A regional electricity utility needs a heavy-lift multirotor drone to carry insulators, tools and pilot lines to pylons that no vehicle can reach. Crews work all day from forest clearings without mains power. They have petrol with them for their saws. Two people bring the aircraft in a van, set it up and fly. The load hangs below on a sling and may carry a powered release hook.

The utility buys by public tender. It will take about 120 aircraft a year over the contract, judges bids on price, and expects its own fitters to replace damaged pieces. The price ceiling is €48,000, so an aircraft should cost no more than €26,000 to make.

The aircraft flies in dry weather and drizzle, and lands on rough but level ground. Its flying permit asks for a wired stop on the aircraft as well as the radio one.

We build light machinery and airframes. We have a machine shop, sheet metal, welding and printing, and suppliers of castings, mouldings, composites, stampings, springs, electronics and finishes.

| Need | Target or limit |
|---|---|
| Slung load | 12 kg |
| Hover with that load | 60 min |
| Supply at the load | 24 V, 4 A |
| Mass without fuel and load | 42 kg at most |
| Peak thrust over take-off weight | at least 1.8 |
| Powered flight after the main energy source fails | at least 3 min |
| Rotors turning, seen from above | within a 3 m square |
| Folded for the van, without tools | within 1.2 x 1.2 x 1.25 m |
| Level touchdown without permanent bending | 1 m/s |
| Air temperature | up to 30 °C |
| Cost to make | €26,000 |

---

**An hour in the air with 12 kg**

The hour decides the power source. I allow 55 kg at take-off, or 135 N a rotor with four rotors. The 3 m square lets me use 1,190 mm propellers with the motors on a 2,000 mm diagonal. The discs then span 1,414 + 1,190 = 2,604 mm and clear each other by 224 mm. Ideal hover power is 0.95 kW a rotor. With real blades, motors and controllers I expect 5.8 kW in all. Propellers of 900 mm would need 5.8 x 1,190/900 = 7.7 kW.

A battery for one hour at that power, at 190 Wh/kg, weighs 31 kg. Petrol does it with about 4 kg, so I choose a series hybrid. A bought 124 cm³ flat twin of 7.3 kW turns a generator rated to give 6 kW at 7,500 rpm. Its 58 V bus carries 103 A. The engine is a two-stroke, and its maker must confirm that the saws' mix suits it.

Eight rotors in coaxial pairs would survive a motor failure. But the bought items of one drive unit alone weigh 1.5 kg. Four more units take a 53 kg aircraft to 59 kg and its hover from 5.5 to 6.4 kW, more than the generator gives. I keep four rotors, so losing one loses the aircraft. Its fall could kill, and at a pylon's height a parachute may open too late. So people must keep clear of where it could fall, and a powered hook must release the load. That is a bought 24 V hook with its own radio receiver, rated 40 kg. It comes in the box, hangs at the sling's end, takes its current from the plug on the leg and counts in the 12 kg. Whether crews at a pylon can keep clear is still to be asked of the utility, so this hazard stays open.

A 14-cell, 10 Ah battery sits on the bus. It covers gusts and brings the aircraft down if the engine stops: 10 Ah at 112 A is 5.4 minutes. At full thrust the rotors draw about 340 A, which it can give for 10 s.

Each rotor is driven directly. Hover needs 6.7 N m of the motor's rated 7. Torque grows with speed squared, so 2,600 rpm takes 14 N m, the motor's peak, and lifts 280 N. Lift passes from the hub through four M4 screws into a steel shaft, and from there through a retainer and a 6002 bearing into the motor's base. A 6902 above steadies the shaft.

**Arms that lift 280 N and still fold**

Carbon plates and tubes would be lighter, but the price ceiling and the utility's own repairs favour aluminium. My first sum of the dry mass is 33 kg. With aluminium throughout I expect nearer 37 kg, so I plan the fuel on 37.

The body is two 3 mm plates of 7075, 356 mm square with an ear at each corner, held 60 mm apart. Two milled clamps at each corner hold a 50 x 1.5 mm stub tube of 6061. The worst section is at the outer clamp's pin holes: 280 N x 714 mm = 200 N m, which gives 83 MPa against a yield of 276. The holes' edges see about 3 x the undrilled tube's 74 = 222 MPa, so their fatigue life has to be worked out. The outer tube needs only a 1.2 mm wall.

The fold could have its pivot on top or below. On top, lift would pull the joint open and the latch would carry it. Below the tube, lift presses the two sleeves' faces together. The 175 N m at the fold then puts a little over 3 kN on an 8 mm shoulder screw in double shear, about 31 MPa. A sprung hook on top holds up the arm's weight and is opened by thumb.

The blades fold on 8 mm shoulder screws, held in the hub below and a plate above. At 2,600 rpm a 210 g blade pulls with about 4 kN, or 40 MPa in the screw. A disc spring presses each root onto an acetal washer with about 500 N. That gives roughly 1 N m of friction, so folded blades stay put.

The arms' leads run inside the tubes and through 34 mm openings in the hinge. The power leads pass 17 mm above the pivot, so a 90° fold lengthens their way by 27 mm. A wave of slack in the stub supplies that. They plug in under a hatch in the finned controller case beside the motor.

**Fuel, heat and landing**

The engine and generator stand on the deck on four rubber isolators. The tank hangs under the middle, so burning fuel shifts the balance little, and its filler sits on a tail behind the body. At 120 a year rotomoulding suits it, because the tool is cheap. Two radiators with four 92 mm fans stand out at the sides. Their coolant crosses the electronics bay in one pipe without a joint. The throttle servo's rated 0.5 N m is ample for a 29 mm butterfly: a full bar on one half of it would take 0.21.

A 1 m/s touchdown at 55 kg brings 27.5 J, or 6.9 J a leg. A 25 x 1.5 mm tube, splayed 20° and free for 548 mm, bends at 10 N/mm. With the weight added the side force peaks near 420 N, and 420 x 548 / 614 mm³ = 375 MPa. That rules out 6061; the legs are 7075. Their sockets are bolted through solid ribs into both plates. The load hangs from two eye bolts, one in each leg brace, 6 kg each.

**Making, assembly and service**

Volumes are too low for casting tools. Plates, panels and trays are laser-cut, and the frame's tubes are sawn from two stock diameters, 50 and 25 mm. Sockets, clamps and propeller hubs are milled; most round pieces are turned. Only the controllers' lids, 480 a year, are injection moulded. Engine, the motors' stators and magnets, controllers, blades, radiators, pumps and radios are bought.

The bottom plate is filled first: leg sockets, rails, control units, battery, stubs and power board. The board's plugs are made up while the bay is open. Then come the legs, deck, tank, radiators and engine. The drive units are built on the bench, and each complete arm is hung on one screw. Blades go on last, after the motors have been tried. In service the battery comes out through a rear door, the radios are behind the front panel, and one arm can be changed alone.

**Against the tender**

- Load, 12 kg: the rotors lift it easily, but hovering on the generator alone is to be tested. At 53 kg the hover takes 5.5 kW and the auxiliaries, with the load's full 4 A, 0.25 kW, which leaves only 4% of the generator for charging. The thinner air at 30 °C adds some 0.14 kW to the hover, which uses up over half of that margin. A full tank and a full load together are too heavy.
- 60 minutes: to be tested. 5.75 kW through a 90% generator at 0.5 kg/kWh burns 3.2 kg/h, so 4 kg should last 75 minutes.
- 24 V, 4 A: met at the leg's plug by a converter of that rating, but not shown at the load: the lead down the sling has yet to be sized for its voltage drop.
- Empty mass: about 37 kg expected against 42; to be weighed.
- Thrust: met, 4 x 280 / 540 = 2.1 against 1.8.
- Landing after engine failure: met on a charged battery, 5.4 minutes until it is empty, or 4.3 if a fifth is kept, against 3.
- 3 m square: met, 2,604 mm.
- Folded size: met, 956 mm wide, under 900 deep and 996 + 150 = 1,146 high on its stand, within 1,200 x 1,200 x 1,250. The skids come out on ball-lock pins first. The arms then hang 102 mm below the feet, so the two people first lift the aircraft, some 19 kg each, onto a timber stand: two beams 150 mm high, joined by a board, each with a groove for the two lower tees on its side. One strap holds the arms in, and others hold aircraft and stand to the van. On the ground the arms fold only to about 60°.
- Touchdown: to be tested. The legs stay straight in a level landing, with 375 MPa against about 500, but the arms' inertia puts about 2 kN on each latch, which needs a pull test. At 1 m/s on two feet the legs would bend. Rough ground can bring that, so a stronger leg has to be worked out.
- 30 °C: to be tested. I estimate that the radiators shed 5.7 kW from coolant at 95 °C. The engine may heat it with as much as its shaft gives, 6.4 kW, so I need its maker's figure and perhaps larger radiators. The motors' rated 7 N m must hold in that air too.
- Drizzle: missed. The motor controllers are potted, and rubber seals close the 1 mm gaps round the two plugs in the deck, but the bay has open vents and corners. The vents must get hoods that still pass the cooling air, and the corners must be closed. Four 10 mm holes in the deck, through which the tank's screws are put in, are open too and need rubber caps. How much air the hoods let through, and how the leads pass hoods and corners, has to be worked out and then tried in spray.
- Wired stop: missed while the rotors turn; met only with them at rest, by a button on the deck. It can be reached only between the discs, so with the rotors turning the crew must use the radio stop. A removable tail rod must carry a second button beyond the discs, over 1,302 mm from the middle, to be tried before each flight because a loose plug would go unnoticed. The blades' tips pass 112 mm to either side of the rod's line, so its mount, and a tube that doesn't ring with their beat, have to be worked out first.
- Cost: not costed; every piece and the assembly must be priced against €26,000 before release. Aluminium plate and stock tube, the rotomoulded tank and the bought power units serve it.

One more point for inspections: the pump's hose passes 8 mm above a clamp bolt's head. Laid 7 mm lower it would clear the head by only 1 mm, and the engine's shaking could chafe it through and spray hot coolant. So the tee that feeds it sits high, and must stay there when hoses are changed.

The second button, the vents' hoods, the closed corners and the caps for the deck's four holes aren't in the model that follows, and I won't release it without them. The hook and the stand are supplied with the aircraft and aren't drawn.

design.py (build123d, millimetres) builds the pieces and their assembly, and ends with product, the parts list, where each made piece names the folder of its shop programs. Its other words: bodies: what moves as one, the first standing still; joins: how the copies of a body hold; joints: a tree, each at 0 in the pose drawn; stops: copies that meet at the end of a range; loops: pins that close a linkage; springs: their two ends; cables: drawn only; order: each copy with the way it comes from, and how far; show: about six seconds of the product at work; yearly: how many are made in a year; spec: the ratings, loads, sizes and flows of such a product; drives: what moves each axis; tools: tool points with their payload; balances: it walks, flies, swims or balances; tolerances: datums, sizes and fits that matter, by piece. Part 1 of 4:

FILE: design.py
"""Hybrid heavy-lift quadcopter: four folding arms, and a liquid-cooled flat-twin generator set on the deck."""

from functools import cache
from math import acos, asin, atan2, cos, degrees, hypot, pi, radians, sin, sqrt, tan

from build123d import *



# ---- Centre body: heights count from the plane of the arms
ARM_Z = 625
ARM_ANGLES = (225, 315, 45, 135)
BODY, BAY, PLATE = 356, 30, 3  # side of the square, half the height inside, plate thickness
DECK = BAY + PLATE
EAR_R, EAR_W, EAR_WINDOW = 299, 76, (220, 100, 36)
PANEL_AT, PANEL_W, PANEL_T = 171, 268, 2
TAB_AT, TAB_W = 90, 30
CLAMP_AT, CLAMP_W, CLAMP_L, CLAMP_BOLT, CLAMP_SLIT = (150, 286), 70, 16, 30, 2
CLAMP_HOLE, CLAMP_HOLES = 8, (21, 24)
CLAMP_PIN, CLAMP_PIN_L, ANTENNA_ASIDE = 4, 10, 7  # a spring pin through plate, clamp and stub, above and below
STANDOFFS = [(x, y) for x in (-78, 78) for y in (-65, 45)]  # under the engine's cradle
DOOR_POST, DOOR_POSTS = 12, [(x, y) for y in (165, -165) for x in (-84, 84)]  # behind the battery door, then behind the front panel
BATTERY, BATTERY_Y, STRAPS_Y, STRAP_W = (138, 180, 50), 78, (25, 125), 20
TRAY_SCREWS = [(x, y) for x in (-60, 60) for y in (-80, 80)]
TRAY_LIP, PULL_LOOP = 22, (20, 24, 24)  # the pack's front stop, and the width, reach and height of its grip
BOARD, BOARD_Y, BOARD_Z = (140, 104, 1.6), -98, -24
BOARD_SCREWS = [(x, y) for x in (-34, 34) for y in (-46, 46)]
AVIONICS_Z = BOARD_Z + BOARD[2] + 22
UNIT_AT, UNIT_H, UNIT_SCREW = (124, 12), 34, 28  # the two control units
ENGINE_PLUG, PLUG_SOCKET_X, PLUG_SEAT, UNIT_FAN_X = (37, 12, 40), -24, 36, 10  # on a control unit, from its middle and its underside
DECK_HOLES = [(s * (UNIT_AT[0] + PLUG_SOCKET_X), UNIT_AT[1]) for s in (1, -1)]
REAR_CORNERS = [(x, 158) for x in (-104, 104)]  # radio aerials below, the stop button above the left one
BELLY_HOLES, LEAD_SLOT, MAIN_LEAD = [(52, -128), (-108, -57)], (40, 22), 9  # the battery's plug passes the slot; its leads are 6 AWG
# Sockets on the power board's right half, from its middle: rear arm, then front arm
ARM_SOCKETS, SOCKET_PITCH, SIGNAL_SOCKETS, UNIT_SOCKET = [(46.5, 32.5), (53, -10)], 11, [(58, 31), (57, 5.5)], (45, 13)
GENERATOR_TERMINALS, TERMINAL_H, FLIGHT_SOCKET, STOP_SOCKET = [(61, 44), (61, 18)], 12, (0, 44), (-50, 47.5)
BRICK, BRICK_AT, BRICK_PINS, BRICK_HOLES = (33, 22.9, 16), (20, 2), (13.97, 7.62), (1.3, 1.9)  # the DOSA sixteenth-brick outline, with its heat sink
BATTERY_PADS = [(BELLY_HOLES[0][0] + x, BELLY_HOLES[0][1] - BOARD_Y) for x in (7, -7)]
PAYLOAD_PADS = (BELLY_HOLES[0][0], BELLY_HOLES[0][1] - BOARD_Y - 8)
BATTERY_LEADS, BATTERY_PAD, VENT_PITCH = (46, 57), 2, 16
COOLANT_PORT, RADIATOR_Z, CROSS_PIPE_L, PIPE_WALL = 30, -20, 460, 1

# ---- Arms: x runs outward from the centre
TUBE, STUB_WALL, ARM_WALL, SOCKET_BORE = 50, 1.5, 1.2, 50.2
STUB_FROM, FOLD_R, ROTOR_R = 136, 375, 1000
SLEEVE, SLEEVE_L, SLEEVE_WEB, CABLE_BORE = 56, 74, 14, 34
RIVET_AT = 48
PIVOT_Z, FORK, TONGUE, FOLD = -29, 20, 13, 90
LUG_IN, LUG_OUT, LUG_TOP = 7.2, 12.5, 42
LATCH_PIVOT, LATCH_CATCH, LATCH_LIFT = (-8, 35), (67, 36), 9
SPRING_X, SPRING_Z = -38, (27, 41)
LATCH_HEEL = SLEEVE / 2 + 0.85  # with the arm folded the hook sinks 2.5 degrees onto it, and the spring stays pressed

# ---- Drive unit: x counts from the rotor's axis
MOUNT_X, MOUNT_D, MOUNT_W, MOUNT_TOP = (-40, 60), 57, 50, 31
PINCH_X, PINCH_Z, PINCH_SEAT = (-31, 0, 33), -31, 7
TUBE_END, FEED_X, LENS_SCREW, LIGHT_D = 46, -88, 54, 49.4
MOTOR_SCREWS = [(x, y) for x in (-18, 18) for y in (-17.35, 17.35)]  # M5 on a 50 circle
MOTOR_SEAT = 26.5
HOUSING_X, HOUSING_W, HOUSING_Z, HOUSING_ROOF = (-213, -62), 62, (28, 66), 59
SHOULDER_X, COVER_X, END_BEVEL = (-115, -103), -108, 3  # the case narrows toward the motor
HATCH, COVER_SCREWS = (31, 34), [(FEED_X, y) for y in (-21, 21)]
BUMPER_X, BUMPER_T = (TUBE_END, 62), 8
LID_SCREWS = [(x, y) for x in (-207, -119) for y in (-26.5, 26.5)]
ESC_SCREWS = [(x, y) for x in (-197, -112) for y in (-17, 17)]
ESC_END, POWER_SOCKET = -107, (4.2, 56)
PHASE_Y, PHASE_Z, PHASE_HOLE = (-9.5, 8.7, 15.5), 41.8, 5.5
MOTOR_Z, MOTOR_D, FOOT_Z, BELL_TOP = 39, 119, 52, 103
LOWER_BEARING, UPPER_BEARING, SHAFT_HOLLOW, SHIM = 47, 78, 94, 0.3  # 6002 and 6902, both C3; the shim is chosen to take out their play
STATOR_SCREWS = [(26 * cos(radians(a)), 26 * sin(radians(a))) for a in range(0, 360, 90)]
HUB_SCREWS = [(15.5 * cos(radians(a)), 15.5 * sin(radians(a))) for a in range(45, 360, 90)]  # M4 on a 31 circle
BLADE_BOLT, ROOT_R, ROOT_Z, HUB_PLATE_T = 46, 19, (112, 130), 4
BLADE_SHOULDER, BLADE_THREAD, BLADE_SPRING = 30, 11, (8.2, 23, 0.7, 1.5)  # the spring: bore, outside, thickness, free height
HUB_POST, HUB_BOSS = 8, 12
ROTOR_POSE = (31, -31, -45, 45)
# Blade sections: distance from the bolt, chord ahead of the bolt line, chord, thickness, twist, height of the leading edge
BLADE = [(26, 18, 36, 16, 0, 121), (48, 22, 54, 14, 15, 125), (84, 27, 94, 11, 21, 127), (120, 28, 100, 10, 18, 127), (180, 27, 92, 8, 15, 126),
         (255, 24, 79, 6.5, 12.5, 123), (330, 21, 68, 5.5, 10.5, 119), (405, 17, 57, 4.5, 9, 114), (470, 13, 46, 3.5, 8, 110),
         (515, 6, 34, 2.6, 7, 107), (540, -4, 21, 1.9, 6, 105), (549, -12, 9, 1.2, 6, 104)]

# ---- Landing gear
LEG, LEG_WALL, LEG_SEAT, LEG_SPLAY, LEG_X, LEG_Y = 25, 1.5, 25.2, 20, 156, 100
SKID_WALL = 1.2  # skids and braces
TEE_D, TEE_FLAT, TEE_RUN, TEE_FLOOR, TEE_BRANCH, TEE_BOLT = 31, 14.4, 56, 17, 52, 36
SKID_L, SKID_Z, CROSS_HOLE, PIN_PULL = 900, 15.5, 5.1, 45
LEG_SPAN = (ARM_Z - DECK - SKID_Z) / cos(radians(LEG_SPLAY))
SOCKET_FLOOR, SOCKET_L, SOCKET_BOLT, BRACE_AT = 20, 66, 33, 312
SOCKET_SCREW_X, SOCKET_ROW = (-8, 10), 12
SOCKET_SCREWS = [(x, y) for x in SOCKET_SCREW_X for y in (-SOCKET_ROW, 0, SOCKET_ROW)]  # two rows pass the rib; the third lies beside the arm's stub
LEG_RIB = (25, 22)
CONVERTER_X, CONVERTER_W, CONVERTER_Z, TIES_AT = (17.8, 28.8), 22, (-107, -41), (45, 102)  # on the front right leg
TUBE_TIE = (-46, (12, 17))  # on the front left leg: its height, and where it holds the overflow tube
EYE, EYE_WIRE = 22, 6

# ---- Tank: heights from the floor. Rows are z, x0, x1, y0, y1 and the corner's cut; each body is rounded by its radius
TANK_WALL, FILLER_HOLE = 2.5, 60
TANK = [(376, -54, 54, -160, 110, 8, 10), (446, -139, 139, -175, 175, 40, 50), (463, -140, 140, -176, 176, 40, 50), (480, -139, 139, -175, 175, 40, 50),
        (497, -126, 126, -174, 174, 30, 38), (510, -114, 114, -172, -130)]
TANK_TAIL = [(452, -68, 68, 120, 180), (463, -69, 69, 120, 281, 30, 30), (493, -68, 68, 120, 280, 30, 30)]  # it carries the filler out behind the body
TANK_BELLY = [(386, -97, 97, -45, 45), (440, -111, 111, -50, 50)]
TANK_POCKETS = [[(503, -77, 77, -210, 16), (540, -89, 89, -210, 22)], [(490, -17, 17, -210, -180), (520, -26, 26, -210, -176)],
                [(350, -52, 52, -210, -172), (418, -50, 50, -210, -178)], [(340, -26, 26, -210, -90), (369, -19, 19, -210, -96)]]
HANGERS = [(135, -66, 494), (106, 58, 504)]  # x, y and the height of the seat
FILLER, OUTLET, TANK_SHELF = (0, 212, 525), (0, -122, 374), 498
TANK_SCREWS = [(x, y) for x in (-68, 0, 68) for y in (-160, 5)]
TANK_INSERTS = [(-19, 461), (19, 461)]
TANK_BOSS, SMALL_BOSS = 10, 8

# ---- Radiators
RADIATOR_X, RADIATOR_W, RADIATOR_H, RAIL_Y, RAIL_T = (260, 475), 110, 32, 48, 8
RAIL_FEET, RAIL_SCREWS, FUEL_PUMP_X, PUMP_FOOT_X = (138, 162), (272, 463), (196, 232), (205, 223)
FANS_X, FAN, FAN_HOLES = (321, 414), 92, 82.5
PUMP_HOSE_KNEE = 24  # from the hose's end: it climbs as soon as it has left the pump's barb, clear of the cross hose and the rail
CROSS_CLAMP_TURN = -105  # the clamp under the pump hose has its worm turned down from the top, and is tightened from below

# ---- Generator set: from the middle of the crank
ENGINE_Y, CRANK_Z = -10, 154
STROKE, CYLINDER_BORE, ROD_L, BANK = 39, 45, 70, 9.5  # 124 cm3
FEET, FOOT_UNDER, CRADLE_T, ISOLATOR_H = [(x, y) for x in (-61, 61) for y in (-46, 46)], -50, 8, 15
CARRIER_Y, GENERATOR_Y, GENERATOR_D, SPOKES = -66, -115, 142, 8
CARRIER_SCREWS = [(33 * cos(radians(a)), 33 * sin(radians(a))) for a in range(35, 360, 90)]
ROTOR_BOLTS = [(17 * cos(radians(a)), 17 * sin(radians(a))) for a in range(-10, 350, 60)]
RIM_HOLES = [(65.5 * cos(radians(a)), 65.5 * sin(radians(a))) for a in range(35, 395, 360 // SPOKES)]
NOSE_D, REGISTER = 80, 3  # the turned nose of the crankcase centres the stator
PIPE_X, PIPE_Y = 108, 48
HEADER_X, HEADER_Z, HOSE_Z, LOW_HOSE = -27, 85, 95, (-76, -99)  # the low hoses pass 8 mm above the clamp bolts' heads
HOSE, BARB = 18, 10
REED, REED_TOP, REED_SCREWS, REED_SCREW_Z = 52, 78, (-14, 14), 62
THROTTLE_Z, SERVO_X, HORN, HORN_POSE, THROTTLE_TRAVEL, LINK_Y = 94, 71, 14, 40, 80, 45
SERVO_PLATE = 5  # the servo's bracket
FILTER_TOP, CAP_EARS = 212, (129, 132)  # the header cap's ears, from the header's foot, swing over the air filter

CUT = Mode.SUBTRACT
PITCH = {2.5: 0.45, 3: 0.5, 4: 0.7, 5: 0.8, 6: 1, 8: 1.25}
CLEAR = {3: 3.4, 4: 4.5, 5: 5.5, 6: 6.6}
UP, DOWN, RIGHT, LEFT, BACK, FRONT = (0, 0, 1), (0, 0, -1), (1, 0, 0), (-1, 0, 0), (0, 1, 0), (0, -1, 0)


# ======== Features
def facing(point, way):
    """A place whose z axis points along way."""
    return Plane(origin=point, z_dir=way).location


def turn(profile, mode=Mode.ADD):
    """Revolves (radius, z) points about z."""
    with BuildSketch(Plane.XZ) as half:
        Polygon(*profile, align=None)
    revolve(half.sketch, Axis.Z, mode=mode)


def pad(sketch, start, end, plane=Plane.XY, mode=Mode.ADD):
    """Extrudes a flat sketch from start to end along the plane's normal."""
    extrude(plane.offset(start).location * sketch, amount=end - start, dir=plane.z_dir, mode=mode)


def block(xs, ys, zs, radius=0, mode=Mode.ADD):
    """A box between those bounds, with its upright edges rounded."""
    (x0, x1), (y0, y1), (z0, z1) = sorted(xs), sorted(ys), sorted(zs)
    box = Solid.make_box(x1 - x0, y1 - y0, z1 - z0, Plane((x0, y0, z0)))
    add(box.fillet(radius, box.edges().filter_by(Axis.Z)) if radius else box, mode=mode)


def boss(d, point, way, length, mode=Mode.ADD):
    add(Solid.make_cylinder(d / 2, length, Plane(origin=point, z_dir=way)), mode=mode)


def drill(d, points, way, depth):
    add([Solid.make_cylinder(d / 2, depth, Plane(origin=p, z_dir=way)) for p in points], mode=CUT)


def tap(size, points, way, depth):
    """Blind threads, with the tap drill three pitches deeper."""
    drill(size, points, way, depth)
    drill(round(size - PITCH[size], 1), points, way, depth + 3 * PITCH[size])


def level(points, z):
    return [(x, y, z) for x, y in points]


def pm(v):
    return (-v, v)


def corners(builder, points):
    """The vertices of a sketch that lie nearest to the points."""
    return [builder.vertices().sort_by_distance((*p, 0))[0] for p in points]


def mirrored(half):
    return [*half, *[(-a, b) for a, b in reversed(half)]]


def hexagon(across, start, end, mode=Mode.ADD):
    with BuildSketch() as flats:
        RegularPolygon(across / 2, 6, major_radius=False)
    pad(flats.sketch, start, end, mode=mode)


def turned_piece(profile):
    with BuildPart() as piece:
        turn(profile)
    return piece.part


def ring(bore, outside, height):
    return turned_piece([(bore / 2, 0), (outside / 2, 0), (outside / 2, height), (bore / 2, height)])


def bearing_ring(outside, height):
    """An inner ring of 15 mm bore, with its corners broken."""
    return turned_piece([(7.8, 0), (outside / 2, 0), (outside / 2, height), (7.8, height), (7.5, height - 0.3), (7.5, 0.3)])


def tube(d, wall, length, holes, hole=CROSS_HOLE):
    """A tube along z, drilled right across along x."""
    with BuildPart() as piece:
        with BuildSketch():
            Circle(d / 2)
            Circle(d / 2 - wall, mode=CUT)
        extrude(amount=length)
        drill(hole, [(d, 0, z) for z in holes], LEFT, 2 * d)
    return piece.part


# ======== Standard parts
KEY = {2.5: 2, 3: 2.5, 4: 3, 5: 4, 6: 5}


def shank(d, length):
    return [(0, -length), (0.4 * d, -length), (d / 2, 0.1 * d - length), (d / 2, 0)]


@cache
def cap_screw(d, length):
    head = {3: 5.5, 4: 7, 5: 8.5, 6: 10}[d] / 2
    with BuildPart() as screw:
        turn([*shank(d, length), (head, 0), (head, 0.9 * d), (head - 0.1 * d, d), (0, d)])
        hexagon(KEY[d], 0.45 * d, d, CUT)
    return screw.part


@cache
def button_screw(d, length):
    head, high = 0.95 * d, 0.55 * d
    with BuildPart() as screw:
        turn([*shank(d, length), (head, 0), (head, 0.15 * high), (0.78 * head, 0.65 * high), (0.42 * head, high), (0, high)])
        hexagon({3: 2, 4: 2.5, 5: 3}[d], 0.3 * high, high, CUT)
    return screw.part


@cache
def shoulder_screw(d, length, thread, reach):
    head, high = {6: (5, 4.5), 8: (6.5, 5.5)}[d]
    with BuildPart() as screw:
        turn([*[(r, z - length) for r, z in shank(thread, reach)], (d / 2 - 0.02, -length), (d / 2 - 0.02, 0), (head, 0), (head, high - 0.5), (head - 0.5, high), (0, high)])
        hexagon(d / 2, 0.4 * high, high, CUT)
    return screw.part


LINK_SHOULDER = PLATE + 0.15


def make_link_screw():  # DIN 923 M3 x 3
    with BuildPart() as screw:
        turn([*[(r, z - LINK_SHOULDER) for r, z in shank(3, 4.5)], (1.98, -LINK_SHOULDER), (1.98, 0), (3.5, 0), (3.5, 1.3), (3, 1.8), (0, 1.8)])
        block(pm(4), pm(0.4), (0.9, 1.8), mode=CUT)
    return screw.part


@cache
def lock_nut(d):
    across, flats, high = {4: (7, 3.2, 5), 5: (8, 4.7, 6.2), 6: (10, 5.2, 7)}[d]
    with BuildPart() as nut:
        hexagon(across, 0, flats)
        turn([(0, flats), (0.47 * across, flats), (0.4 * across, high), (0, high)])
        drill(d, [(0, 0, 0)], UP, high)
    return nut.part


def thin_nut(d, across, high):
    with BuildPart() as nut:
        hexagon(across, 0, high)
        drill(d, [(0, 0, 0)], UP, high)
    return nut.part


def make_locating_screw():  # ISO 4026 M5 x 6
    with BuildPart() as screw:
        turn([*shank(5, 6), (0, 0)])
        hexagon(2.5, -2, 0, CUT)
    return screw.part


def make_clamp_pin():  # as driven, its slit closed
    r = CLAMP_PIN / 2
    return turned_piece([(r - 0.8, 0), (r - 0.8, -CLAMP_PIN_L), (r - 0.3, -CLAMP_PIN_L), (r + 0.01, 0.7 - CLAMP_PIN_L), (r + 0.01, 0)])


def hex_spacer(height, stud):
    """Tapped M3 from below; its top has a stud or a second thread."""
    with BuildPart() as spacer:
        hexagon(5.5, 0, height)
        drill(3, [(0, 0, 0)], UP, min(height - 0.8, 8))
        boss(3, (0, 0, height), UP, 6) if stud else drill(3, [(0, 0, height)], DOWN, 8)
    return spacer.part


def blind_rivet(wall):
    grip = (SLEEVE - TUBE) / 2 + wall + 0.25
    return turned_piece([(0, -grip - 3.5), (2.4, -grip - 3.5), (3.2, -grip - 1.5), (3.2, -grip), (2.4, -grip), (2.4, 0), (4.75, 0), (3.8, 1), (1.2, 1.5), (1.2, 0.5), (0, 0.5)])


def tank_boss(size, body, flange, rim, length):
    """Polyethylene round a blind threaded insert; its flange and shank are spin-welded to the tank, which leaves the wall without a joint."""
    r = body / 2 - 0.05
    return turned_piece([(0, -length), (r - 0.5, -length), (r, 0.5 - length), (r, 0), (flange / 2, 0), (flange / 2, rim), (size / 2, rim), (size / 2, 3 - length), (0, 3 - length)])


def make_grommet():  # a tight fit in a 24 mm hole
    return turned_piece([(9, -1.5), (11.6, -1.5), (12.5, -0.4), (12.5, 0), (12.15, 0), (12.15, PLATE), (13.5, PLATE), (13.5, PLATE + 1.5), (9, PLATE + 1.5)])


def make_lead_grommet():
    """Slit to each hole: it is laid round the battery's and the payload's leads and pushed in from below, and keeps their weight off the board."""
    x, y = BELLY_HOLES[0][0], BELLY_HOLES[0][1] - BOARD_Y
    with BuildPart() as rubber:
        for grow, start, end in ((3, -1.5, 0), (0.3, 0, PLATE), (1, PLATE, PLATE + 1)):
            with BuildSketch() as layer:
                SlotOverall(LEAD_SLOT[0] + grow, LEAD_SLOT[1] + grow)
            pad(layer.sketch, start, end)
        for d, (u, v) in zip((MAIN_LEAD - 0.1, MAIN_LEAD - 0.1, 3.4), [*BATTERY_PADS, PAYLOAD_PADS]):
            drill(d, [(u - x, v - y, -1.5)], UP, PLATE + 3)
    return rubber.part


# ======== Centre body
def on_arms(points):
    """(along, across) points of one arm, on all four."""
    return [(r * cos(radians(a)) - w * sin(radians(a)), r * sin(radians(a)) + w * cos(radians(a))) for a in ARM_ANGLES for r, w in points]


CLAMP_BOLTS = on_arms([(r, w) for r in CLAMP_AT for w in pm(CLAMP_BOLT)])
CLAMP_PINS = on_arms([(r, 0) for r in CLAMP_AT])
ANTENNAS = [(x, y + ANTENNA_ASIDE) for x, y in CLAMP_PINS[1:4:2]]
LEG_SCREWS = [(s * (LEG_X + x), leg + y) for s in pm(1) for leg in pm(LEG_Y) for x, y in SOCKET_SCREWS]
RIB_SCREWS = [(x, y) for x, y in LEG_SCREWS if abs(y) <= LEG_Y]
HANGER_TOPS = [(s * x, y) for x, y, _ in HANGERS for s in pm(1)]
RAIL_BOLTS = [(s * x, y) for s in pm(1) for y in pm(RAIL_Y) for x in RAIL_FEET]
UNIT_SCREWS = [(s * UNIT_AT[0] + x, UNIT_AT[1]) for s in pm(1) for x in pm(UNIT_SCREW)]
TRAY_HOLES = [(x, BATTERY_Y + y) for x, y in TRAY_SCREWS]
BOARD_HOLES = [(x, BOARD_Y + y) for x, y in BOARD_SCREWS]


def deck_outline():
    """What both plates share: ears, clamp bolts and pins, standoffs and the slots for the side panels' tabs."""
    slot = PANEL_AT + PANEL_T / 2
    with BuildSketch() as deck:
        Rectangle(BODY, BODY)
        for angle in ARM_ANGLES[2:]:
            Rectangle(2 * EAR_R, EAR_W, rotation=angle)
        fillet(deck.vertices(), 4)
        with Locations(*CLAMP_BOLTS, *STANDOFFS, *DOOR_POSTS):
            Circle(CLEAR[5] / 2, mode=CUT)
        with Locations(*CLAMP_PINS):
            Circle(CLAMP_PIN / 2, mode=CUT)
        with PolarLocations(EAR_WINDOW[0], 4, ARM_ANGLES[0]):
            RectangleRounded(*EAR_WINDOW[1:], 12, mode=CUT)
        with Locations(*[(x, y) for x in pm(slot) for y in pm(TAB_AT)]):
            Rectangle(PANEL_T + 0.3, TAB_W + 0.4, mode=CUT)
    return deck.sketch


def make_top_plate():
    with BuildPart() as plate:
        extrude(deck_outline(), PLATE)
        with BuildSketch():
            with Locations((UNIT_AT[0] + UNIT_FAN_X, UNIT_AT[1])):  # the generator controller's fan blows out here
                with GridLocations(0, 12, 1, 4):
                    SlotOverall(42, 9)
            with Locations(*DECK_HOLES):  # the engine's two plugs
                RectangleRounded(ENGINE_PLUG[1] + 2, ENGINE_PLUG[0] + 2, 1.5)
        extrude(amount=PLATE, mode=CUT)
        drill(12.3, level(REAR_CORNERS[:1], 0), UP, PLATE)
        drill(3, level(ANTENNAS, 0), UP, PLATE)
        drill(CLEAR[4], level(RIB_SCREWS, 0), UP, PLATE)
        drill(10, level(HANGER_TOPS, 0), UP, PLATE)  # the tank's screws pass
    return plate.part


def make_bottom_plate():
    with BuildPart() as plate:
        extrude(deck_outline(), PLATE)
        with BuildSketch():  # strap slots and windows
            with Locations(*[(x, y) for x in pm(BATTERY[0] / 2 + 1.5) for y in STRAPS_Y]):
                RectangleRounded(3, STRAP_W + 3, 1)
            with Locations((0, BATTERY_Y)):
                RectangleRounded(108, 150, 12)
            with Locations(BELLY_HOLES[0]):
                SlotOverall(*LEAD_SLOT)
        extrude(amount=PLATE, mode=CUT)
        drill(CLEAR[5], level(HANGER_TOPS, 0), UP, PLATE)
        drill(CLEAR[4], level(LEG_SCREWS + RAIL_BOLTS + UNIT_SCREWS, 0), UP, PLATE)
        drill(CLEAR[3], level(TRAY_HOLES + BOARD_HOLES, 0), UP, PLATE)
        drill(24, level(BELLY_HOLES[1:], 0), UP, PLATE)
        drill(CLEAR[6], level(REAR_CORNERS, 0), UP, PLATE)
    return plate.part


def make_front_panel():
    """Bonded to its two posts; four screws through the plates free it, and the radios and the flight controller are reached behind it."""
    with BuildPart() as panel:
        with BuildSketch():
            Rectangle(PANEL_W, 2 * BAY - 0.6)
        extrude(amount=PANEL_T)
    return panel.part


def make_side_panel():
    with BuildPart() as panel:
        with BuildSketch():
            Rectangle(PANEL_W, 2 * BAY)
            with Locations(*[(x, 0) for x in pm(TAB_AT)]):
                Rectangle(TAB_W, 2 * DECK - 0.4)
        extrude(amount=PANEL_T)
        for s in pm(1):  # for a rail and the cross pipe
            block((s * (COOLANT_PORT - 11), s * (RAIL_Y + RAIL_T / 2 + 0.5)), (-BAY - 5, -BAY + 21), (0, PANEL_T), 2, CUT)
        with BuildSketch():
            with Locations((0, 10)):
                with GridLocations(VENT_PITCH, 0, 7, 1):
                    SlotOverall(28, 10, rotation=90)
        extrude(amount=PANEL_T, mode=CUT)
    return panel.part


def make_battery_door():
    with BuildPart() as door:
        with BuildSketch():
            RectangleRounded(PANEL_W, 2 * BAY - 0.6, 2)
            with Locations(*[(x, 0) for x, _ in DOOR_POSTS[:2]]):
                Circle(CLEAR[4] / 2, mode=CUT)
            RectangleRounded(PULL_LOOP[0] + 8, PULL_LOOP[2] + 10, 4, mode=CUT)
            with Locations(*[(x, 0) for x in pm(26)]):
                SlotOverall(34, 6, rotation=90, mode=CUT)
            with Locations(*[(x, 0) for x in pm(sum(BATTERY_LEADS) / 2)]):  # the plug passes through
                RectangleRounded(28, 38, 6, mode=CUT)
        extrude(amount=PANEL_T)
    return door.part


def make_door_post():
    with BuildPart() as post:
        Box(DOOR_POST, DOOR_POST, 2 * BAY)
        tap(5, [(0, 0, BAY)], DOWN, 11)
        tap(5, [(0, 0, -BAY)], UP, 11)
        drill(4, [(0, DOOR_POST / 2, 0)], FRONT, DOOR_POST)
    return post.part


STANDOFF = [(0, -BAY), (4.6, -BAY), (5, 0.4 - BAY), (5, BAY - 0.4), (4.6, BAY), (0, BAY)]  # turned outlines are (radius, z) points


def make_standoff():
    with BuildPart() as post:
        turn(STANDOFF)
        tap(5, [(0, 0, BAY)], DOWN, 11)
        tap(5, [(0, 0, -BAY)], UP, 11)
    return post.part


def make_tube_clamp():
    """Along z; the long bolt draws the slit shut, three short screws hold the plates, and two pins set the stub and take the shear."""
    with BuildPart() as clamp:
        with BuildSketch() as outline:
            Rectangle(CLAMP_W, 2 * BAY)
            chamfer(outline.vertices(), 0.6)
            Circle(TUBE / 2, mode=CUT)
            with GridLocations(2 * CLAMP_HOLES[0], 2 * CLAMP_HOLES[1], 2, 2):
                Circle(CLAMP_HOLE / 2, mode=CUT)
            Rectangle(CLAMP_W, CLAMP_SLIT, align=(Align.MIN, Align.CENTER), mode=CUT)
        extrude(amount=CLAMP_L / 2, both=True)
        turn([(0, CLAMP_L / 2), (TUBE / 2 + 0.5, CLAMP_L / 2), (TUBE / 2, CLAMP_L / 2 - 0.5), (0, CLAMP_L / 2 - 0.5)], CUT)
        drill(CLEAR[5], [(CLAMP_BOLT, BAY, 0)], FRONT, BAY)
        drill(5, [(CLAMP_BOLT, 0, 0)], FRONT, BAY)
        tap(5, [(-CLAMP_BOLT, BAY, 0)], FRONT, 11)
        tap(5, [(-CLAMP_BOLT, -BAY, 0)], BACK, 11)
        drill(CLAMP_PIN, [(0, BAY, 0)], FRONT, 2 * BAY)
    return clamp.part


def make_leg_rib():  # over a leg's socket: it passes the leg's moment into both plates
    with BuildPart() as rib:
        Box(*LEG_RIB, 2 * BAY)
        drill(CLEAR[4], [(x, y, BAY) for x in pm((SOCKET_SCREW_X[1] - SOCKET_SCREW_X[0]) / 2) for y in pm(SOCKET_ROW / 2)], DOWN, 2 * BAY)
    return rib.part


def make_cable_bush():
    r, half = CLAMP_HOLE / 2, CLAMP_L / 2
    return turned_piece([(2.5, -half), (r + 0.1, -half), (r + 0.1, half), (r + 1, half), (r + 1, half + 1), (2.5, half + 1)])


LIP_Y = -BATTERY[1] / 2 - BATTERY_PAD


def tray_outline(front):
    """The tray seen from above, as far as front."""
    w, rear = (BATTERY[0] - 1) / 2, BATTERY[1] / 2
    with BuildSketch() as outline:
        Polygon((-w, front), (w, front), (w, rear), (-w, rear), align=None)
        fillet(corners(outline, [(x, rear) for x in pm(w)]), 5)
        with GridLocations(62, 48, 2, 3):
            RectangleRounded(52, 41, 5, mode=CUT)
    return outline.sketch


def make_battery_tray():
    """Its front edge is bent up: the pack's stop, and its shield against the coolant pipe."""
    with BuildPart() as tray:
        extrude(tray_outline(LIP_Y + PLATE), PLATE)
        with BuildSketch() as lip:
            Polygon((LIP_Y + 2 * PLATE, 0), (LIP_Y + 2 * PLATE, PLATE), (LIP_Y, PLATE), (LIP_Y, TRAY_LIP), (LIP_Y - PLATE, TRAY_LIP), (LIP_Y - PLATE, 0), align=None)
            fillet(corners(lip, [(LIP_Y - PLATE, 0)]), 2 * PLATE)
            fillet(corners(lip, [(LIP_Y, PLATE)]), PLATE)
        pad(lip.sketch, *pm((BATTERY[0] - 1) / 2), Plane.YZ)
        drill(3, level(TRAY_SCREWS, 0), UP, PLATE)
    return tray.part


def make_stop_pad():
    with BuildPart() as foam:
        block(pm(BATTERY[0] / 2 - 4), (LIP_Y, LIP_Y + BATTERY_PAD), (2 * PLATE, TRAY_LIP))
    return foam.part


def make_pull_loop():  # stuck to the pack's rear face; it stands out through the door
    width, reach, height = PULL_LOOP
    with BuildPart() as loop:
        with BuildSketch() as band:
            with Locations((reach / 2, 0)):
                RectangleRounded(reach, height, 6)
                RectangleRounded(reach - 2, height - 2, 5, mode=CUT)
            Rectangle(1, BATTERY[2] - 4, align=(Align.MIN, Align.CENTER))
        pad(band.sketch, *pm(width / 2), Plane.YZ)
    return loop.part


def make_battery_pad():
    with BuildPart() as foam:
        block(pm(BATTERY[0] / 2 - 0.5), (LIP_Y + PLATE, BATTERY[1] / 2), (0, BATTERY_PAD), 5)
    return foam.part


def make_battery():
    with BuildPart() as pack:
        Box(*BATTERY, align=(Align.CENTER, Align.CENTER, Align.MIN))
        fillet(pack.edges().filter_by(Axis.Y).group_by(Axis.Z)[-1], 4)
    return pack.part


def make_battery_strap():  # round the pack and under the bottom plate
    with BuildPart() as strap:
        with BuildSketch(Plane.XZ) as band:
            for grow, mode in ((1.5, Mode.ADD), (0, CUT)):
                with Locations((0, -2 * PLATE - grow)):
                    Rectangle(BATTERY[0] + 2 * grow, BATTERY[2] + BATTERY_PAD + 2 * PLATE + 2 * grow, align=(Align.CENTER, Align.MIN), mode=mode)
        extrude(amount=STRAP_W / 2, both=True)
    return strap.part


def make_power_board():
    with BuildPart() as board:
        with BuildSketch():
            Rectangle(*BOARD[:2])
            with Locations(*BOARD_SCREWS):
                Circle(1.6, mode=CUT)
        extrude(amount=BOARD[2])
        for x, d in zip(pm(BRICK_PINS[0]), BRICK_HOLES):
            drill(d, [(s * (BRICK_AT[0] + x), BRICK_AT[1] + y, 0) for s in pm(1) for y in pm(BRICK_PINS[1])], UP, BOARD[2])
    return board.part


def make_rail_converter():
    with BuildPart() as brick:
        block(pm(BRICK[0] / 2), pm(BRICK[1] / 2), (2, BRICK[2]), 1)
        with Locations((0, 0, BRICK[2])):
            with GridLocations(4, 0, 8, 1):
                Box(2.6, BRICK[1], 12, mode=CUT)
        for x, d in zip(pm(BRICK_PINS[0]), BRICK_HOLES):
            for y in pm(BRICK_PINS[1]):
                boss(d + 0.6, (x, y, 0), UP, 2)
                boss(d - 0.3, (x, y, 0), DOWN, BOARD[2] + 1)
    return brick.part


def make_avionics_tray():
    with BuildPart() as tray:
        with BuildSketch():
            RectangleRounded(80, BOARD[1], 5)
            with Locations(*BOARD_SCREWS):
                Circle(CLEAR[3] / 2, mode=CUT)
            with Locations(FLIGHT_SOCKET):
                SlotOverall(40, 8, mode=CUT)
        extrude(amount=PANEL_T)
    return tray.part


def make_module(size, sockets):
    """A cased unit with a row of sockets in its rear face."""
    with BuildPart() as case:
        block(pm(size[0] / 2), pm(size[1] / 2), (0, size[2]), 3)
        chamfer(case.edges().group_by(Axis.Z)[-1], 1)
        with Locations((0, size[1] / 2, size[2] / 2)):
            with GridLocations(11, 0, sockets, 1):
                Box(8, 6, 4, mode=CUT)
    return case.part


def make_pad():
    with BuildPart() as foam:
        block(pm(33), pm(20), (0, 3), 3)
    return foam.part


def control_case():
    """The case of a control unit: a raised, keyed socket that grips the engine's plug."""
    width, thick, length = ENGINE_PLUG
    block(pm(36), pm(27), (0, UNIT_H), 3)
    block((PLUG_SOCKET_X - thick / 2 - 1.5, PLUG_SOCKET_X + thick / 2 + 1.5), pm(width / 2 + 1.5), (UNIT_H, PLUG_SEAT + 12), 1.5)
    with Locations(Pos(PLUG_SOCKET_X, 0, PLUG_SEAT + length) * Rot(0, 0, 90)):
        add(plug(width - 0.06, thick - 0.06, length), mode=CUT)
    drill(4, [(x, 0, 0) for x in pm(UNIT_SCREW)], UP, 9)


def make_engine_controller():
    with BuildPart() as case:
        control_case()
        with Locations((UNIT_FAN_X, 0, UNIT_H)):
            with GridLocations(7, 0, 6, 1):
                Box(4, 36, 10, mode=CUT)
    return case.part


def make_generator_controller():
    """Its fan draws the bay's air through the fins and blows it out through the deck: 120 W lost heat the case 40 K."""
    top = 2 * BAY - 0.5
    with BuildPart() as case:
        control_case()
        with Locations((UNIT_FAN_X + 1, 0, UNIT_H)):
            with GridLocations(3.5, 0, 12, 1):
                Box(2.3, 54, 40, mode=CUT)
        block((UNIT_FAN_X - 25, UNIT_FAN_X + 25), pm(25), (UNIT_H, top), 4)
        drill(47, [(UNIT_FAN_X, 0, UNIT_H)], UP, top)
        boss(22, (UNIT_FAN_X, 0, UNIT_H), UP, 20)
        with Locations((UNIT_FAN_X, 0, UNIT_H + 11)):
            with PolarLocations(16, 7):
                Box(12, 12, 1, rotation=(40, 0, 0))
    return case.part


def make_aerial():  # a quarter-wave stub; the bottom plate is its ground plane
    return turned_piece([(0, -9), (3, -9), (3, 0), (6, 0), (6, 8), (5, 10), (4, 66), (3, 68), (0, 68)])


def make_stop_button():  # in one piece with its knob
    return turned_piece([(0, -20), (5.4, -20), (5.4, -11), (6, -11), (6, 0), (8, 0), (8, 2), (5, 2), (5, 6), (10, 6), (10, 9), (7, 11), (0, 11)])


def make_antenna():
    return turned_piece([(0, -PLATE), (1.5, -PLATE), (1.5, 0), (9, 0), (9, 4), (11.5, 4), (11.5, 16), (11, 17), (10.6, 55), (9.6, 56), (0, 56)])


def plug(width, thick, length):
    """A two-pole plug, keyed by the bevels on one side."""
    w, t, key = width / 2, thick / 2, thick / 3
    with BuildPart() as body:
        with BuildSketch():
            Polygon((-w, -t), (w - key, -t), (w, key - t), (w, t - key), (w - key, t), (-w, t), align=None)
        extrude(amount=-length)
    return body.part


def make_battery_plug():
    """Socket and plug, mated."""
    with BuildPart() as pair:
        add(plug(26, 14, 24))
        with Locations((0, 0, -24)):
            add(plug(30, 16, 30))
    return pair.part


def make_plug_seal():  # stuck on the deck, snug round one of the engine's plugs
    width, thick, _ = ENGINE_PLUG
    with BuildPart() as seal:
        block(pm(width / 2 + 5), pm(thick / 2 + 5), (0, 3), 3)
        with Locations((0, 0, 3)):
            add(plug(width + 0.1, thick + 0.1, 3), mode=CUT)
    return seal.part


# ======== Arms
def make_stub_tube():
    with BuildPart() as stub:
        add(tube(TUBE, STUB_WALL, FOLD_R - SLEEVE_WEB - STUB_FROM, [FOLD_R - RIVET_AT - STUB_FROM], 4.9))
        drill(CLAMP_PIN + 0.1, [(0, TUBE, r - STUB_FROM) for r in CLAMP_AT], FRONT, 2 * TUBE)
    return stub.part


def make_arm_tube():
    start = FOLD_R + SLEEVE_WEB
    with BuildPart() as arm:
        add(tube(TUBE, ARM_WALL, ROTOR_R + TUBE_END - start, [RIVET_AT - SLEEVE_WEB], 4.9))
        drill(18, [(0, TUBE, ROTOR_R + FEED_X - start)], FRONT, TUBE - 10)  # cable feed
        drill(CROSS_HOLE, [(TUBE, 0, ROTOR_R - start)], LEFT, 2 * TUBE)  # the locating screws set the motor upright
    return arm.part


def sleeve_section(half_width, height, radius):
    """The sleeve's circle with a block above it, or below it if height is negative."""
    with BuildSketch() as section:
        Circle(SLEEVE / 2)
        with Locations((0, height / 2)):
            Rectangle(2 * half_width, abs(height))
        foot = sqrt((SLEEVE / 2) ** 2 - half_width**2) * height / abs(height)
        fillet(corners(section, [(w, foot) for w in pm(half_width)]), radius)
    return section.sketch


def lugs(x0, x1):
    """The pair of lugs on top of a sleeve."""
    pad(sleeve_section(LUG_OUT, LUG_TOP, 4.5), x0, x1, Plane.YZ)
    with BuildSketch() as shoulders:
        with Locations(((x0 + x1) / 2, LUG_TOP)):
            Rectangle(x1 - x0, 12)
        with Locations(((x0 + x1) / 2, LUG_TOP - 10)):
            RectangleRounded(x1 - x0, 20, 6, mode=CUT)
    pad(shoulders.sketch, -LUG_OUT, LUG_OUT, Plane.XZ, CUT)
    block((x0, x1), pm(LUG_IN), (SLEEVE / 2 + 0.5, LUG_TOP), mode=CUT)


def socket_bores(way):
    """The tube's seat with its lead-in, the chamfered cable way and the rivet holes; way is the side that the sleeve lies on."""
    with Locations(facing((0, 0, 0), (way, 0, 0))):
        r = SOCKET_BORE / 2
        add(turned_piece([(0, 0), (CABLE_BORE / 2 + 1, 0), (CABLE_BORE / 2, 1), (CABLE_BORE / 2, SLEEVE_WEB), (r, SLEEVE_WEB), (r, SLEEVE_L - 0.6), (r + 0.6, SLEEVE_L), (0, SLEEVE_L)]), mode=CUT)
    drill(4.9, [(way * RIVET_AT, SLEEVE, 0)], FRONT, 2 * SLEEVE)


def make_fixed_socket():
    with BuildPart() as socket:
        boss(SLEEVE, (0, 0, 0), LEFT, SLEEVE_L)
        lugs(2 * LATCH_PIVOT[0], 0)
        pad(sleeve_section(FORK, PIVOT_Z - 9, 4.5), -20, 0, Plane.YZ)
        with BuildSketch() as ear:
            with Locations((0, PIVOT_Z)):
                RectangleRounded(18, 18, 4.5)
        pad(ear.sketch, -FORK, FORK, Plane.XZ)
        with BuildSketch() as gap:  # its back wall stops the folded arm
            with Locations((0, PIVOT_Z - 4)):
                RectangleRounded(2 * TONGUE + 2.2, 28, 2.2)
        pad(gap.sketch, -8.05, 10, Plane.YZ, CUT)
        socket_bores(-1)
        drill(8, [(0, FORK, PIVOT_Z)], FRONT, 2 * FORK)
        drill(6, [(LATCH_PIVOT[0], LUG_OUT, LATCH_PIVOT[1])], FRONT, 2 * LUG_OUT)
        drill(8, [(SPRING_X, 0, SPRING_Z[0])], UP, 3)
    return socket.part


def make_arm_socket():
    with BuildPart() as socket:
        boss(SLEEVE, (0, 0, 0), RIGHT, SLEEVE_L)
        pad(sleeve_section(TONGUE, PIVOT_Z - 8, 4.5), 0, 22, Plane.YZ)
        with BuildSketch() as reliefs:  # room for the fork
            with Locations(*[(w, PIVOT_Z - 8.5) for w in pm(TONGUE + 12)]):
                RectangleRounded(24, 40, 2.2)
        pad(reliefs.sketch, 0, 11.5, Plane.YZ, CUT)
        with BuildSketch() as tongue:
            with Locations((-8, PIVOT_Z)):
                Rectangle(12, 16, align=(Align.MIN, Align.CENTER))
            fillet(corners(tongue, [(-8, PIVOT_Z - 8)]), 8)
            fillet(corners(tongue, [(-8, PIVOT_Z + 8)]), 5)
        pad(tongue.sketch, -TONGUE, TONGUE, Plane.XZ)
        lugs(2 * LATCH_CATCH[0] - SLEEVE_L, SLEEVE_L)
        socket_bores(1)
        drill(10, [(0, TONGUE, PIVOT_Z)], FRONT, 2 * TONGUE)
        drill(6, [(LATCH_CATCH[0], LUG_OUT, LATCH_CATCH[1])], FRONT, 2 * LUG_OUT)
    return socket.part


FOLD_BUSH = [(4.025, 1), (4.025, -10), (4.7, -10), (5.015, -9.4), (5.015, 0), (7.5, 0), (7.5, 1)]


def make_fold_bush():
    return turned_piece(FOLD_BUSH)


def make_latch_spring():
    return ring(5.4, 7, SPRING_Z[1] - SPRING_Z[0])


def make_latch():
    """Drawn in the sleeves' side view. The hook's slanted nose rides over the catch as the arm is raised."""
    (px, pz), (cx, cz) = LATCH_PIVOT, LATCH_CATCH
    flank = cx + 3.15
    with BuildPart() as latch:
        with BuildSketch() as side:
            Polygon((-56, 45), (-56, 35.5), (-22, 35.5), (-14, 30), (px, 30), (px + 5, LATCH_HEEL), (4, LATCH_HEEL), (16, cz + 3), (flank, cz + 3), (flank, 30.5), (flank + 2, 30.5), (cx + 15, 42), (94, 42), (94, 45), align=None)
            fillet(corners(side, [(-22, 35.5), (16, cz + 3), (cx + 15, 42), (-14, 30), (4, LATCH_HEEL)]), 4)
            fillet(corners(side, [(px, 30)]), 6)
            fillet(corners(side, [(flank, cz + 3)]), 2.2)
            fillet(corners(side, [(-56, 45), (94, 45), (94, 42)]), 1)
            with Locations((px, pz)):
                Circle(3.025, mode=CUT)
        extrude(amount=LUG_IN - 0.2, both=True)
        drill(8, [(SPRING_X, SPRING_Z[1], 0)], FRONT, 8)
    return latch.part

# ======== Drive unit
def make_motor_clamp():
    r, (x0, x1) = MOUNT_D / 2, MOUNT_X
    with BuildPart() as clamp:
        with BuildSketch() as section:
            Circle(r)
            Rectangle(MOUNT_W, MOUNT_TOP, align=(Align.CENTER, Align.MIN))
            fillet(corners(section, [(w, sqrt(r**2 - (MOUNT_W / 2) ** 2)) for w in pm(MOUNT_W / 2)]), 7)
        pad(section.sketch, x0, x1, Plane.YZ)
        with BuildSketch() as keel:
            Polygon(*mirrored([(8, -36), (r * cos(radians(38)), -r * sin(radians(38)))]), align=None)
        pad(keel.sketch, x0, TUBE_END, Plane.YZ)
        with Locations(Plane((x0, 0, 0), DOWN, RIGHT)):
            bore, long = TUBE / 2, x1 - x0
            add(turned_piece([(0, 0), (bore + 0.6, 0), (bore, 0.6), (bore, long), (0, long)]), mode=CUT)
        block((x0, x1), pm(1), (-40, -20), mode=CUT)
        with BuildSketch() as windows:
            with Locations(*[(x, -1) for x in pm(MOTOR_SCREWS[-1][0])]):
                SlotOverall(42, 8.6, rotation=90)
        pad(windows.sketch, -r, r, Plane.XZ, CUT)
        for x0, x1 in ((-11, 11), (25, 42)):  # windows under the motor's seat
            block((x0, x1), pm(MOUNT_W / 2 - 3), (14, MOUNT_TOP), 4.2, CUT)
        drill(9.5, level(MOTOR_SCREWS, MOTOR_SEAT), DOWN, 70)
        drill(CLEAR[5], level(MOTOR_SCREWS, MOUNT_TOP), DOWN, 6)
        drill(4, [(x, 0, PINCH_Z) for x in PINCH_X], BACK, 20)
        drill(CLEAR[4], [(x, 0, PINCH_Z) for x in PINCH_X], FRONT, 20)
        drill(7.5, [(x, -PINCH_SEAT, PINCH_Z) for x in PINCH_X], FRONT, 20)
        drill(CLEAR[3], [(LENS_SCREW, r, 0)], FRONT, 2 * r)
        drill(5, [(0, r, 0)], FRONT, 2 * r)
        for s in pm(1):
            drill(6.5, [(LENS_SCREW, s * (r - 0.5), 0)], (0, s, 0), 2)
    return clamp.part


def make_arm_bumper():  # the lowered arm rests on it, with the lens clear of the ground
    with BuildPart() as rubber:
        boss(MOUNT_D + 2 * BUMPER_T, (BUMPER_X[0], 0, 0), RIGHT, BUMPER_X[1] - BUMPER_X[0])
        drill(MOUNT_D, [(BUMPER_X[0], 0, 0)], RIGHT, BUMPER_X[1] - BUMPER_X[0])
        block(BUMPER_X, pm(8), (-MOUNT_D, 0), mode=Mode.INTERSECT)
    return rubber.part


SIDE_FINS = [-203 + 6 * k for k in range(12)]


def housing_plan(end):
    """Seen from above, from the inner end as far as end."""
    x0, w, neck = HOUSING_X[0], HOUSING_W / 2, MOUNT_W / 2
    half = [(x0, w), (SHOULDER_X[0], w), (SHOULDER_X[1], neck), (end, neck)]
    with BuildSketch() as plan:
        Polygon(*[(x, -y) for x, y in half], *reversed(half), align=None)
        fillet(corners(plan, [(x, y) for x in (x0, end) for y in pm(w)]), 3)
        fillet(corners(plan, [(x, s * y) for x, y in half[1:3] for s in pm(1)]), 12)
    return plan.sketch


def make_controller_housing():
    """The finned case of the motor controller, in one piece with the motor's seat. The arm's leads are drawn up and plugged in through its hatch."""
    (x0, x1), (z0, z1), w = HOUSING_X, HOUSING_Z, HOUSING_W / 2
    with BuildPart() as housing:
        pad(housing_plan(MOUNT_X[1]), z0, z1)
        with BuildSketch() as bevel:
            Polygon((x0, z1 - END_BEVEL), (x0 + END_BEVEL, z1), (x0, z1), align=None)
        pad(bevel.sketch, -w, w, Plane.XZ, CUT)
        block((x1, MOUNT_X[1]), pm(w), (MOTOR_Z, z1), mode=CUT)
        block((x1, MOUNT_X[1]), pm(w), (z0, MOUNT_TOP), mode=CUT)
        block((COVER_X, x1), pm(w), (z1 - PANEL_T, z1), mode=CUT)
        for xs, half in (((x0 + 2, x1 - 2), 20.5), ((x0 + 10.5, x1 - 6), MOUNT_W / 2 - 2.5), ((x0 + 10.5, LID_SCREWS[-1][0] - 5), w - 5.5)):
            block(xs, pm(half), (z0, HOUSING_ROOF), 4.2, CUT)
        block((FEED_X - HATCH[0] / 2, FEED_X + HATCH[0] / 2), pm(HATCH[1] / 2), (z0, z1), 4.2, CUT)
        with BuildSketch() as holes:  # lightening; the seat is solid where it carries the case, which then rings near 200 Hz, over twice the blades' beat
            Circle(16)
            with Locations((41, 0)):
                RectangleRounded(30, 42, 7)
        pad(holes.sketch, MOUNT_TOP, MOTOR_Z, mode=CUT)
        with Locations(*[(x, y, z1) for x in SIDE_FINS for y in pm(w)]):
            Box(3.4, 7, 2 * (z1 - z0), mode=CUT)
        with Locations(*[(x, 0, z1) for x in SIDE_FINS[2:]]):
            Box(3.4, 2 * w, 8, mode=CUT)
        drill(CLEAR[5], level(MOTOR_SCREWS, MOTOR_Z), DOWN, 10)
        tap(3, level(LID_SCREWS, z0), UP, 8)
        drill(3, level(ESC_SCREWS + COVER_SCREWS, HOUSING_ROOF), UP, z1 - HOUSING_ROOF)
        drill(PHASE_HOLE, [(x1, y, PHASE_Z) for y in PHASE_Y], LEFT, 4)  # phase leads
    return housing.part


def make_hatch_cover():
    with BuildPart() as cover:
        block((COVER_X + 0.5, HOUSING_X[1]), pm(MOUNT_W / 2), (0, PANEL_T), 2)
        drill(CLEAR[3], level(COVER_SCREWS, 0), UP, PANEL_T)
    return cover.part


def make_feed_bush():  # pushed in through the hatch: it lines the holes in lid and tube
    return turned_piece([(7.5, 1.5), (7.5, -8), (8.6, -8), (9.2, -7), (9.2, 0), (11, 0), (11, 1.5)])


def make_controller_lid():
    """Closes the housing from below; its collar round the cable feed and its two ribs just clear the tube."""
    (x0, x1), z = HOUSING_X, HOUSING_Z[0]
    with BuildPart() as lid:
        with BuildSketch(Plane.XY.offset(z - 2)):
            with Locations((FEED_X, 0)):
                Circle(11)
            with Locations((x0 + 18, 0), ((x0 + x1) / 2, 0)):
                Rectangle(1.5, 30)
        extrude(amount=6.5, dir=DOWN, taper=1)
        boss(TUBE + 0.6, (x0, 0, 0), RIGHT, x1 - x0, CUT)
        pad(housing_plan(x1), z - 2, z)
        with Locations((FEED_X, 0, z)):
            Cone(9.15, 9, 9, align=(Align.CENTER, Align.CENTER, Align.MAX), mode=CUT)
        drill(CLEAR[3], level(LID_SCREWS, z), DOWN, 2)
    return lid.part


def make_phase_bush():  # barbed on both sides of the housing's wall
    r = PHASE_HOLE / 2
    return turned_piece([(2, -3), (r, -3), (r + 0.2, -2), (r, -2), (r, 0), (r + 0.2, 0), (r, 1.5), (2, 1.5)])


def make_motor_controller():  # heat spreader on top, capacitors below
    with BuildPart() as esc:
        block((-201.5, ESC_END), pm(22), (HOUSING_ROOF - 6, HOUSING_ROOF), 3)
        block((-185, -120), pm(20), (HOUSING_ROOF - 9, HOUSING_ROOF - 6))
        for y in (-13, 0, 13):
            boss(12.5, (-183, y, HOUSING_ROOF - 15), RIGHT, 32)
        drill(CLEAR[3], level(ESC_SCREWS, HOUSING_ROOF), DOWN, 6)
        drill(5, [(ESC_END, y, POWER_SOCKET[1]) for y in pm(POWER_SOCKET[0])], LEFT, 3)  # the arm's bullet plugs
    return esc.part


MOTOR_BASE = [(16.5, MOTOR_Z), (47, MOTOR_Z), (58, 49.5), (58, 51), (56.5, 51), (56.5, FOOT_Z - 1), (31, FOOT_Z - 1), (31, FOOT_Z), (18.99, FOOT_Z), (18.99, 58), (17.5, 60), (17.5, 85),
              (14.4, 85), (14.005, 84.6), (14.005, UPPER_BEARING), (12.6, UPPER_BEARING), (12.6, LOWER_BEARING + 9), (15.995, LOWER_BEARING + 9), (15.995, LOWER_BEARING - 1), (16.5, LOWER_BEARING - 2)]  # lower seat K7; upper H7, so that this ring slides


def vents(count, inner, outer, spoke, radius, start=0):
    """Windows between straight spokes."""
    with BuildSketch() as windows:
        Circle(outer)
        Circle(inner, mode=CUT)
        with PolarLocations(outer / 2, count, start):
            Rectangle(outer + 2, spoke, mode=CUT)
        fillet(windows.vertices(), radius)
    return windows.sketch


def make_motor_base():
    with BuildPart() as base:
        turn(MOTOR_BASE)
        pad(vents(6, 31.5, 53, 6, 4.5, 30), MOTOR_Z, FOOT_Z, mode=CUT)
        drill(5, level(MOTOR_SCREWS, FOOT_Z), DOWN, FOOT_Z - MOTOR_Z)
        drill(4, level(STATOR_SCREWS, FOOT_Z), DOWN, FOOT_Z - MOTOR_Z)
    return base.part


def toothed_core(bore, root, outside, z0, z1):
    """A 36-slot stator pack."""
    with BuildSketch() as pack:
        Circle(outside / 2)
        Circle(bore / 2, mode=CUT)
        with PolarLocations((root + outside) / 4 + 1, 36):
            Rectangle((outside - root) / 2 + 2, 4.4, mode=CUT)
    pad(pack.sketch, z0, z1)


def windings(root, outside, z0, z1, head):
    """The copper in the slots and its heads, tied by the ring of connections underneath."""
    with BuildSketch() as bars:
        with PolarLocations((root + outside) / 4 - 0.5, 36):
            Rectangle((outside - root) / 2 - 1, 4.4)
    pad(bars.sketch, z0 - head, z1 + head)
    turn([(root / 2, z0 - head), (outside / 2 - 3, z0 - head), (outside / 2 - 3, z0), (root / 2, z0)])


def make_motor_stator():
    with BuildPart() as stator:
        toothed_core(72, 80, 108, 59, 81)
        turn([(19, FOOT_Z), (33, FOOT_Z), (36, 59), (36, 81), (34, 81), (34, 60), (31.5, FOOT_Z + 4), (19, FOOT_Z + 4)])
        drill(CLEAR[4], level(STATOR_SCREWS, FOOT_Z), UP, 4)
    return stator.part


def make_motor_winding():
    with BuildPart() as copper:
        windings(80, 108, 59, 81, 4)
    return copper.part


def magnet_ring(bore, outside, height):
    with BuildPart() as yoke:
        with BuildSketch():
            Circle(outside / 2)
            Circle(bore / 2 + 2, mode=CUT)
            with PolarLocations(bore / 2 + 1.2, 42):
                Rectangle(2.4, bore / 17)
        extrude(amount=height)
    return yoke.part


MOTOR_BELL = [(6, 94), (54, 94), (54, 89), (56, 89), (56, 83), (58.02, 83), (58.02, 53), (58.4, 52.5), (MOTOR_D / 2, 52.5), (MOTOR_D / 2, 90.5), (58.5, 91.5), (56.5, 91.5),
              (56.5, 97.5), (56, 98), (25, 98), (25, BELL_TOP), (6, BELL_TOP)]


def make_motor_bell():
    with BuildPart() as bell:
        turn(MOTOR_BELL)
        pad(vents(6, 27, 49, 7, 4.5, 30), 94, 99, mode=CUT)
        drill(HUB_BOSS + 1, [(x, 0, 94) for x in pm(BLADE_BOLT)], UP, 5)
        with BuildSketch() as notches:
            with PolarLocations(58, 18, 10):
                SlotOverall(14, 7)
        pad(notches.sketch, 92.5, 99, mode=CUT)
        drill(CLEAR[4], level(HUB_SCREWS, BELL_TOP), DOWN, 10)
    return bell.part


MOTOR_SHAFT = [(0, LOWER_BEARING + 0.3), (7, LOWER_BEARING + 0.3), (7.503, LOWER_BEARING + 1.2), (7.503, UPPER_BEARING + 6.7), (7.8, UPPER_BEARING + 7), (9.3, UPPER_BEARING + 7), (9.3, 87), (19.5, 87), (20, 87.5), (20, 94),
               (5.98, 94), (5.98, 108.5), (5.5, 109), (0, 109)]  # journals k5; solid through the shoulder, where the rotor's moment enters


def make_motor_shaft():
    with BuildPart() as shaft:
        turn(MOTOR_SHAFT)
        tap(6, [(0, 0, LOWER_BEARING + 0.3)], UP, 13)
        drill(9, [(0, 0, 109)], DOWN, 109 - SHAFT_HOLLOW)
        drill(4, level(HUB_SCREWS, 94), DOWN, 7)
    return shaft.part


SPACER_L = UPPER_BEARING - LOWER_BEARING - 9 - SHIM
BEARING_SPACER = [(7.6, 0), (9.25, 0), (9.25, SPACER_L), (7.6, SPACER_L)]
SHAFT_RETAINER = [(3.3, 0), (9.8, 0), (9.8, -2.5), (9.3, -3), (3.3, -3)]


def make_bearing_spacer():
    return turned_piece(BEARING_SPACER)


def make_shaft_retainer():
    return turned_piece(SHAFT_RETAINER)


def make_blade_washer():
    return ring(8.1, 34, 1)


def make_upper_washer():  # round the spring
    return ring(BLADE_SPRING[1] + 0.4, 34, 0.8)


def make_blade_spring():  # at its free height, from its top down; it is pressed to 1 mm, with about 500 N
    bore, outside, thick, free = BLADE_SPRING
    return turned_piece([(bore / 2, 0), (bore / 2, -thick), (outside / 2, -free), (outside / 2, thick - free)])


def hub_outline():
    with BuildSketch() as outline:
        SlotCenterToCenter(2 * BLADE_BOLT, 2 * ROOT_R)
    return outline.sketch


BOLT_SEAT = ROOT_Z[1] + 1 + HUB_PLATE_T - BLADE_SHOULDER
HUB_POSTS = [(x, y) for x in pm(BLADE_BOLT - ROOT_R - HUB_POST / 2) for y in pm(12.5)]


def make_hub():
    """The hub plate is screwed to the posts, which set the springs' squeeze and stop the folded blades. Each bolt's shoulder sits 6 mm deep in a bored seat."""
    with BuildPart() as hub:
        pad(hub_outline(), BELL_TOP, ROOT_Z[0] - 1)
        for point in level(HUB_POSTS, ROOT_Z[0] - 1):
            boss(HUB_POST, point, UP, ROOT_Z[1] - ROOT_Z[0] + 2)
        tap(4, level(HUB_POSTS, ROOT_Z[1] + 1), DOWN, 10)
        drill(12, [(0, 0, BELL_TOP)], UP, 8)
        drill(CLEAR[4], level(HUB_SCREWS, BELL_TOP), UP, 8)
        for x in pm(BLADE_BOLT):
            boss(HUB_BOSS, (x, 0, BELL_TOP), DOWN, BELL_TOP - BOLT_SEAT + BLADE_THREAD)
            drill(8, [(x, 0, BOLT_SEAT)], UP, ROOT_Z[0] - BOLT_SEAT)
            drill(6, [(x, 0, BOLT_SEAT)], DOWN, BLADE_THREAD)
    return hub.part


def make_hub_plate():
    with BuildPart() as plate:
        extrude(hub_outline(), HUB_PLATE_T)
        with BuildSketch():
            SlotCenterToCenter(30, 16)
        extrude(amount=HUB_PLATE_T, mode=CUT)
        drill(8, [(x, 0, 0) for x in pm(BLADE_BOLT)], UP, HUB_PLATE_T)
        drill(CLEAR[4], level(HUB_POSTS, 0), UP, HUB_PLATE_T)
    return plate.part


def blade_section(s, ahead, chord, thick, twist, height):
    """A cambered aerofoil, leading edge toward +y; the thick sections at the root are fuller."""
    full, camber = min(thick / chord * 2, 1), 0.04 * chord * min(twist / 6, 1)

    def point(u, side):
        foil = 10 * (0.2969 * sqrt(u) - 0.126 * u - 0.3516 * u**2 + 0.2843 * u**3 - 0.1015 * u**4)
        half = thick / 2 * ((1 - full) * foil + full * 2 * sqrt(u * (1 - u))) + 0.3 * u
        a, b = u * chord, 4 * camber * u * (1 - u) + side * half
        return (s, ahead - a * cos(radians(twist)) - b * sin(radians(twist)), height - a * sin(radians(twist)) + b * cos(radians(twist)))

    steps = [(1 - cos(pi * k / 8)) / 2 for k in range(9)]
    skin = [point(u, 1) for u in reversed(steps)] + [point(u, -1) for u in steps[1:]]
    return Face(Wire([Edge.make_spline(skin, parameters=list(range(len(skin)))), Edge.make_line(skin[-1], skin[0])]))


@cache
def make_blade_ccw():
    with BuildPart() as blade:
        loft([blade_section(*row) for row in BLADE])
        with BuildSketch() as root:
            Circle(ROOT_R)
            Polygon((0, -ROOT_R), (22, -ROOT_R), (36, -14), (36, 14), (22, ROOT_R), (0, ROOT_R), align=None)
        with BuildSketch() as side:
            Polygon((-ROOT_R, ROOT_Z[0]), (22, ROOT_Z[0]), (36, ROOT_Z[0] + 5), (36, ROOT_Z[1] - 4), (22, ROOT_Z[1]), (-ROOT_R, ROOT_Z[1]), align=None)
        add(extrude(root.sketch, 200, mode=Mode.PRIVATE) & extrude(Plane.XZ * side.sketch, ROOT_R + 1, both=True, mode=Mode.PRIVATE))
        drill(8.05, [(0, 0, ROOT_Z[0])], UP, 20)
    return blade.part
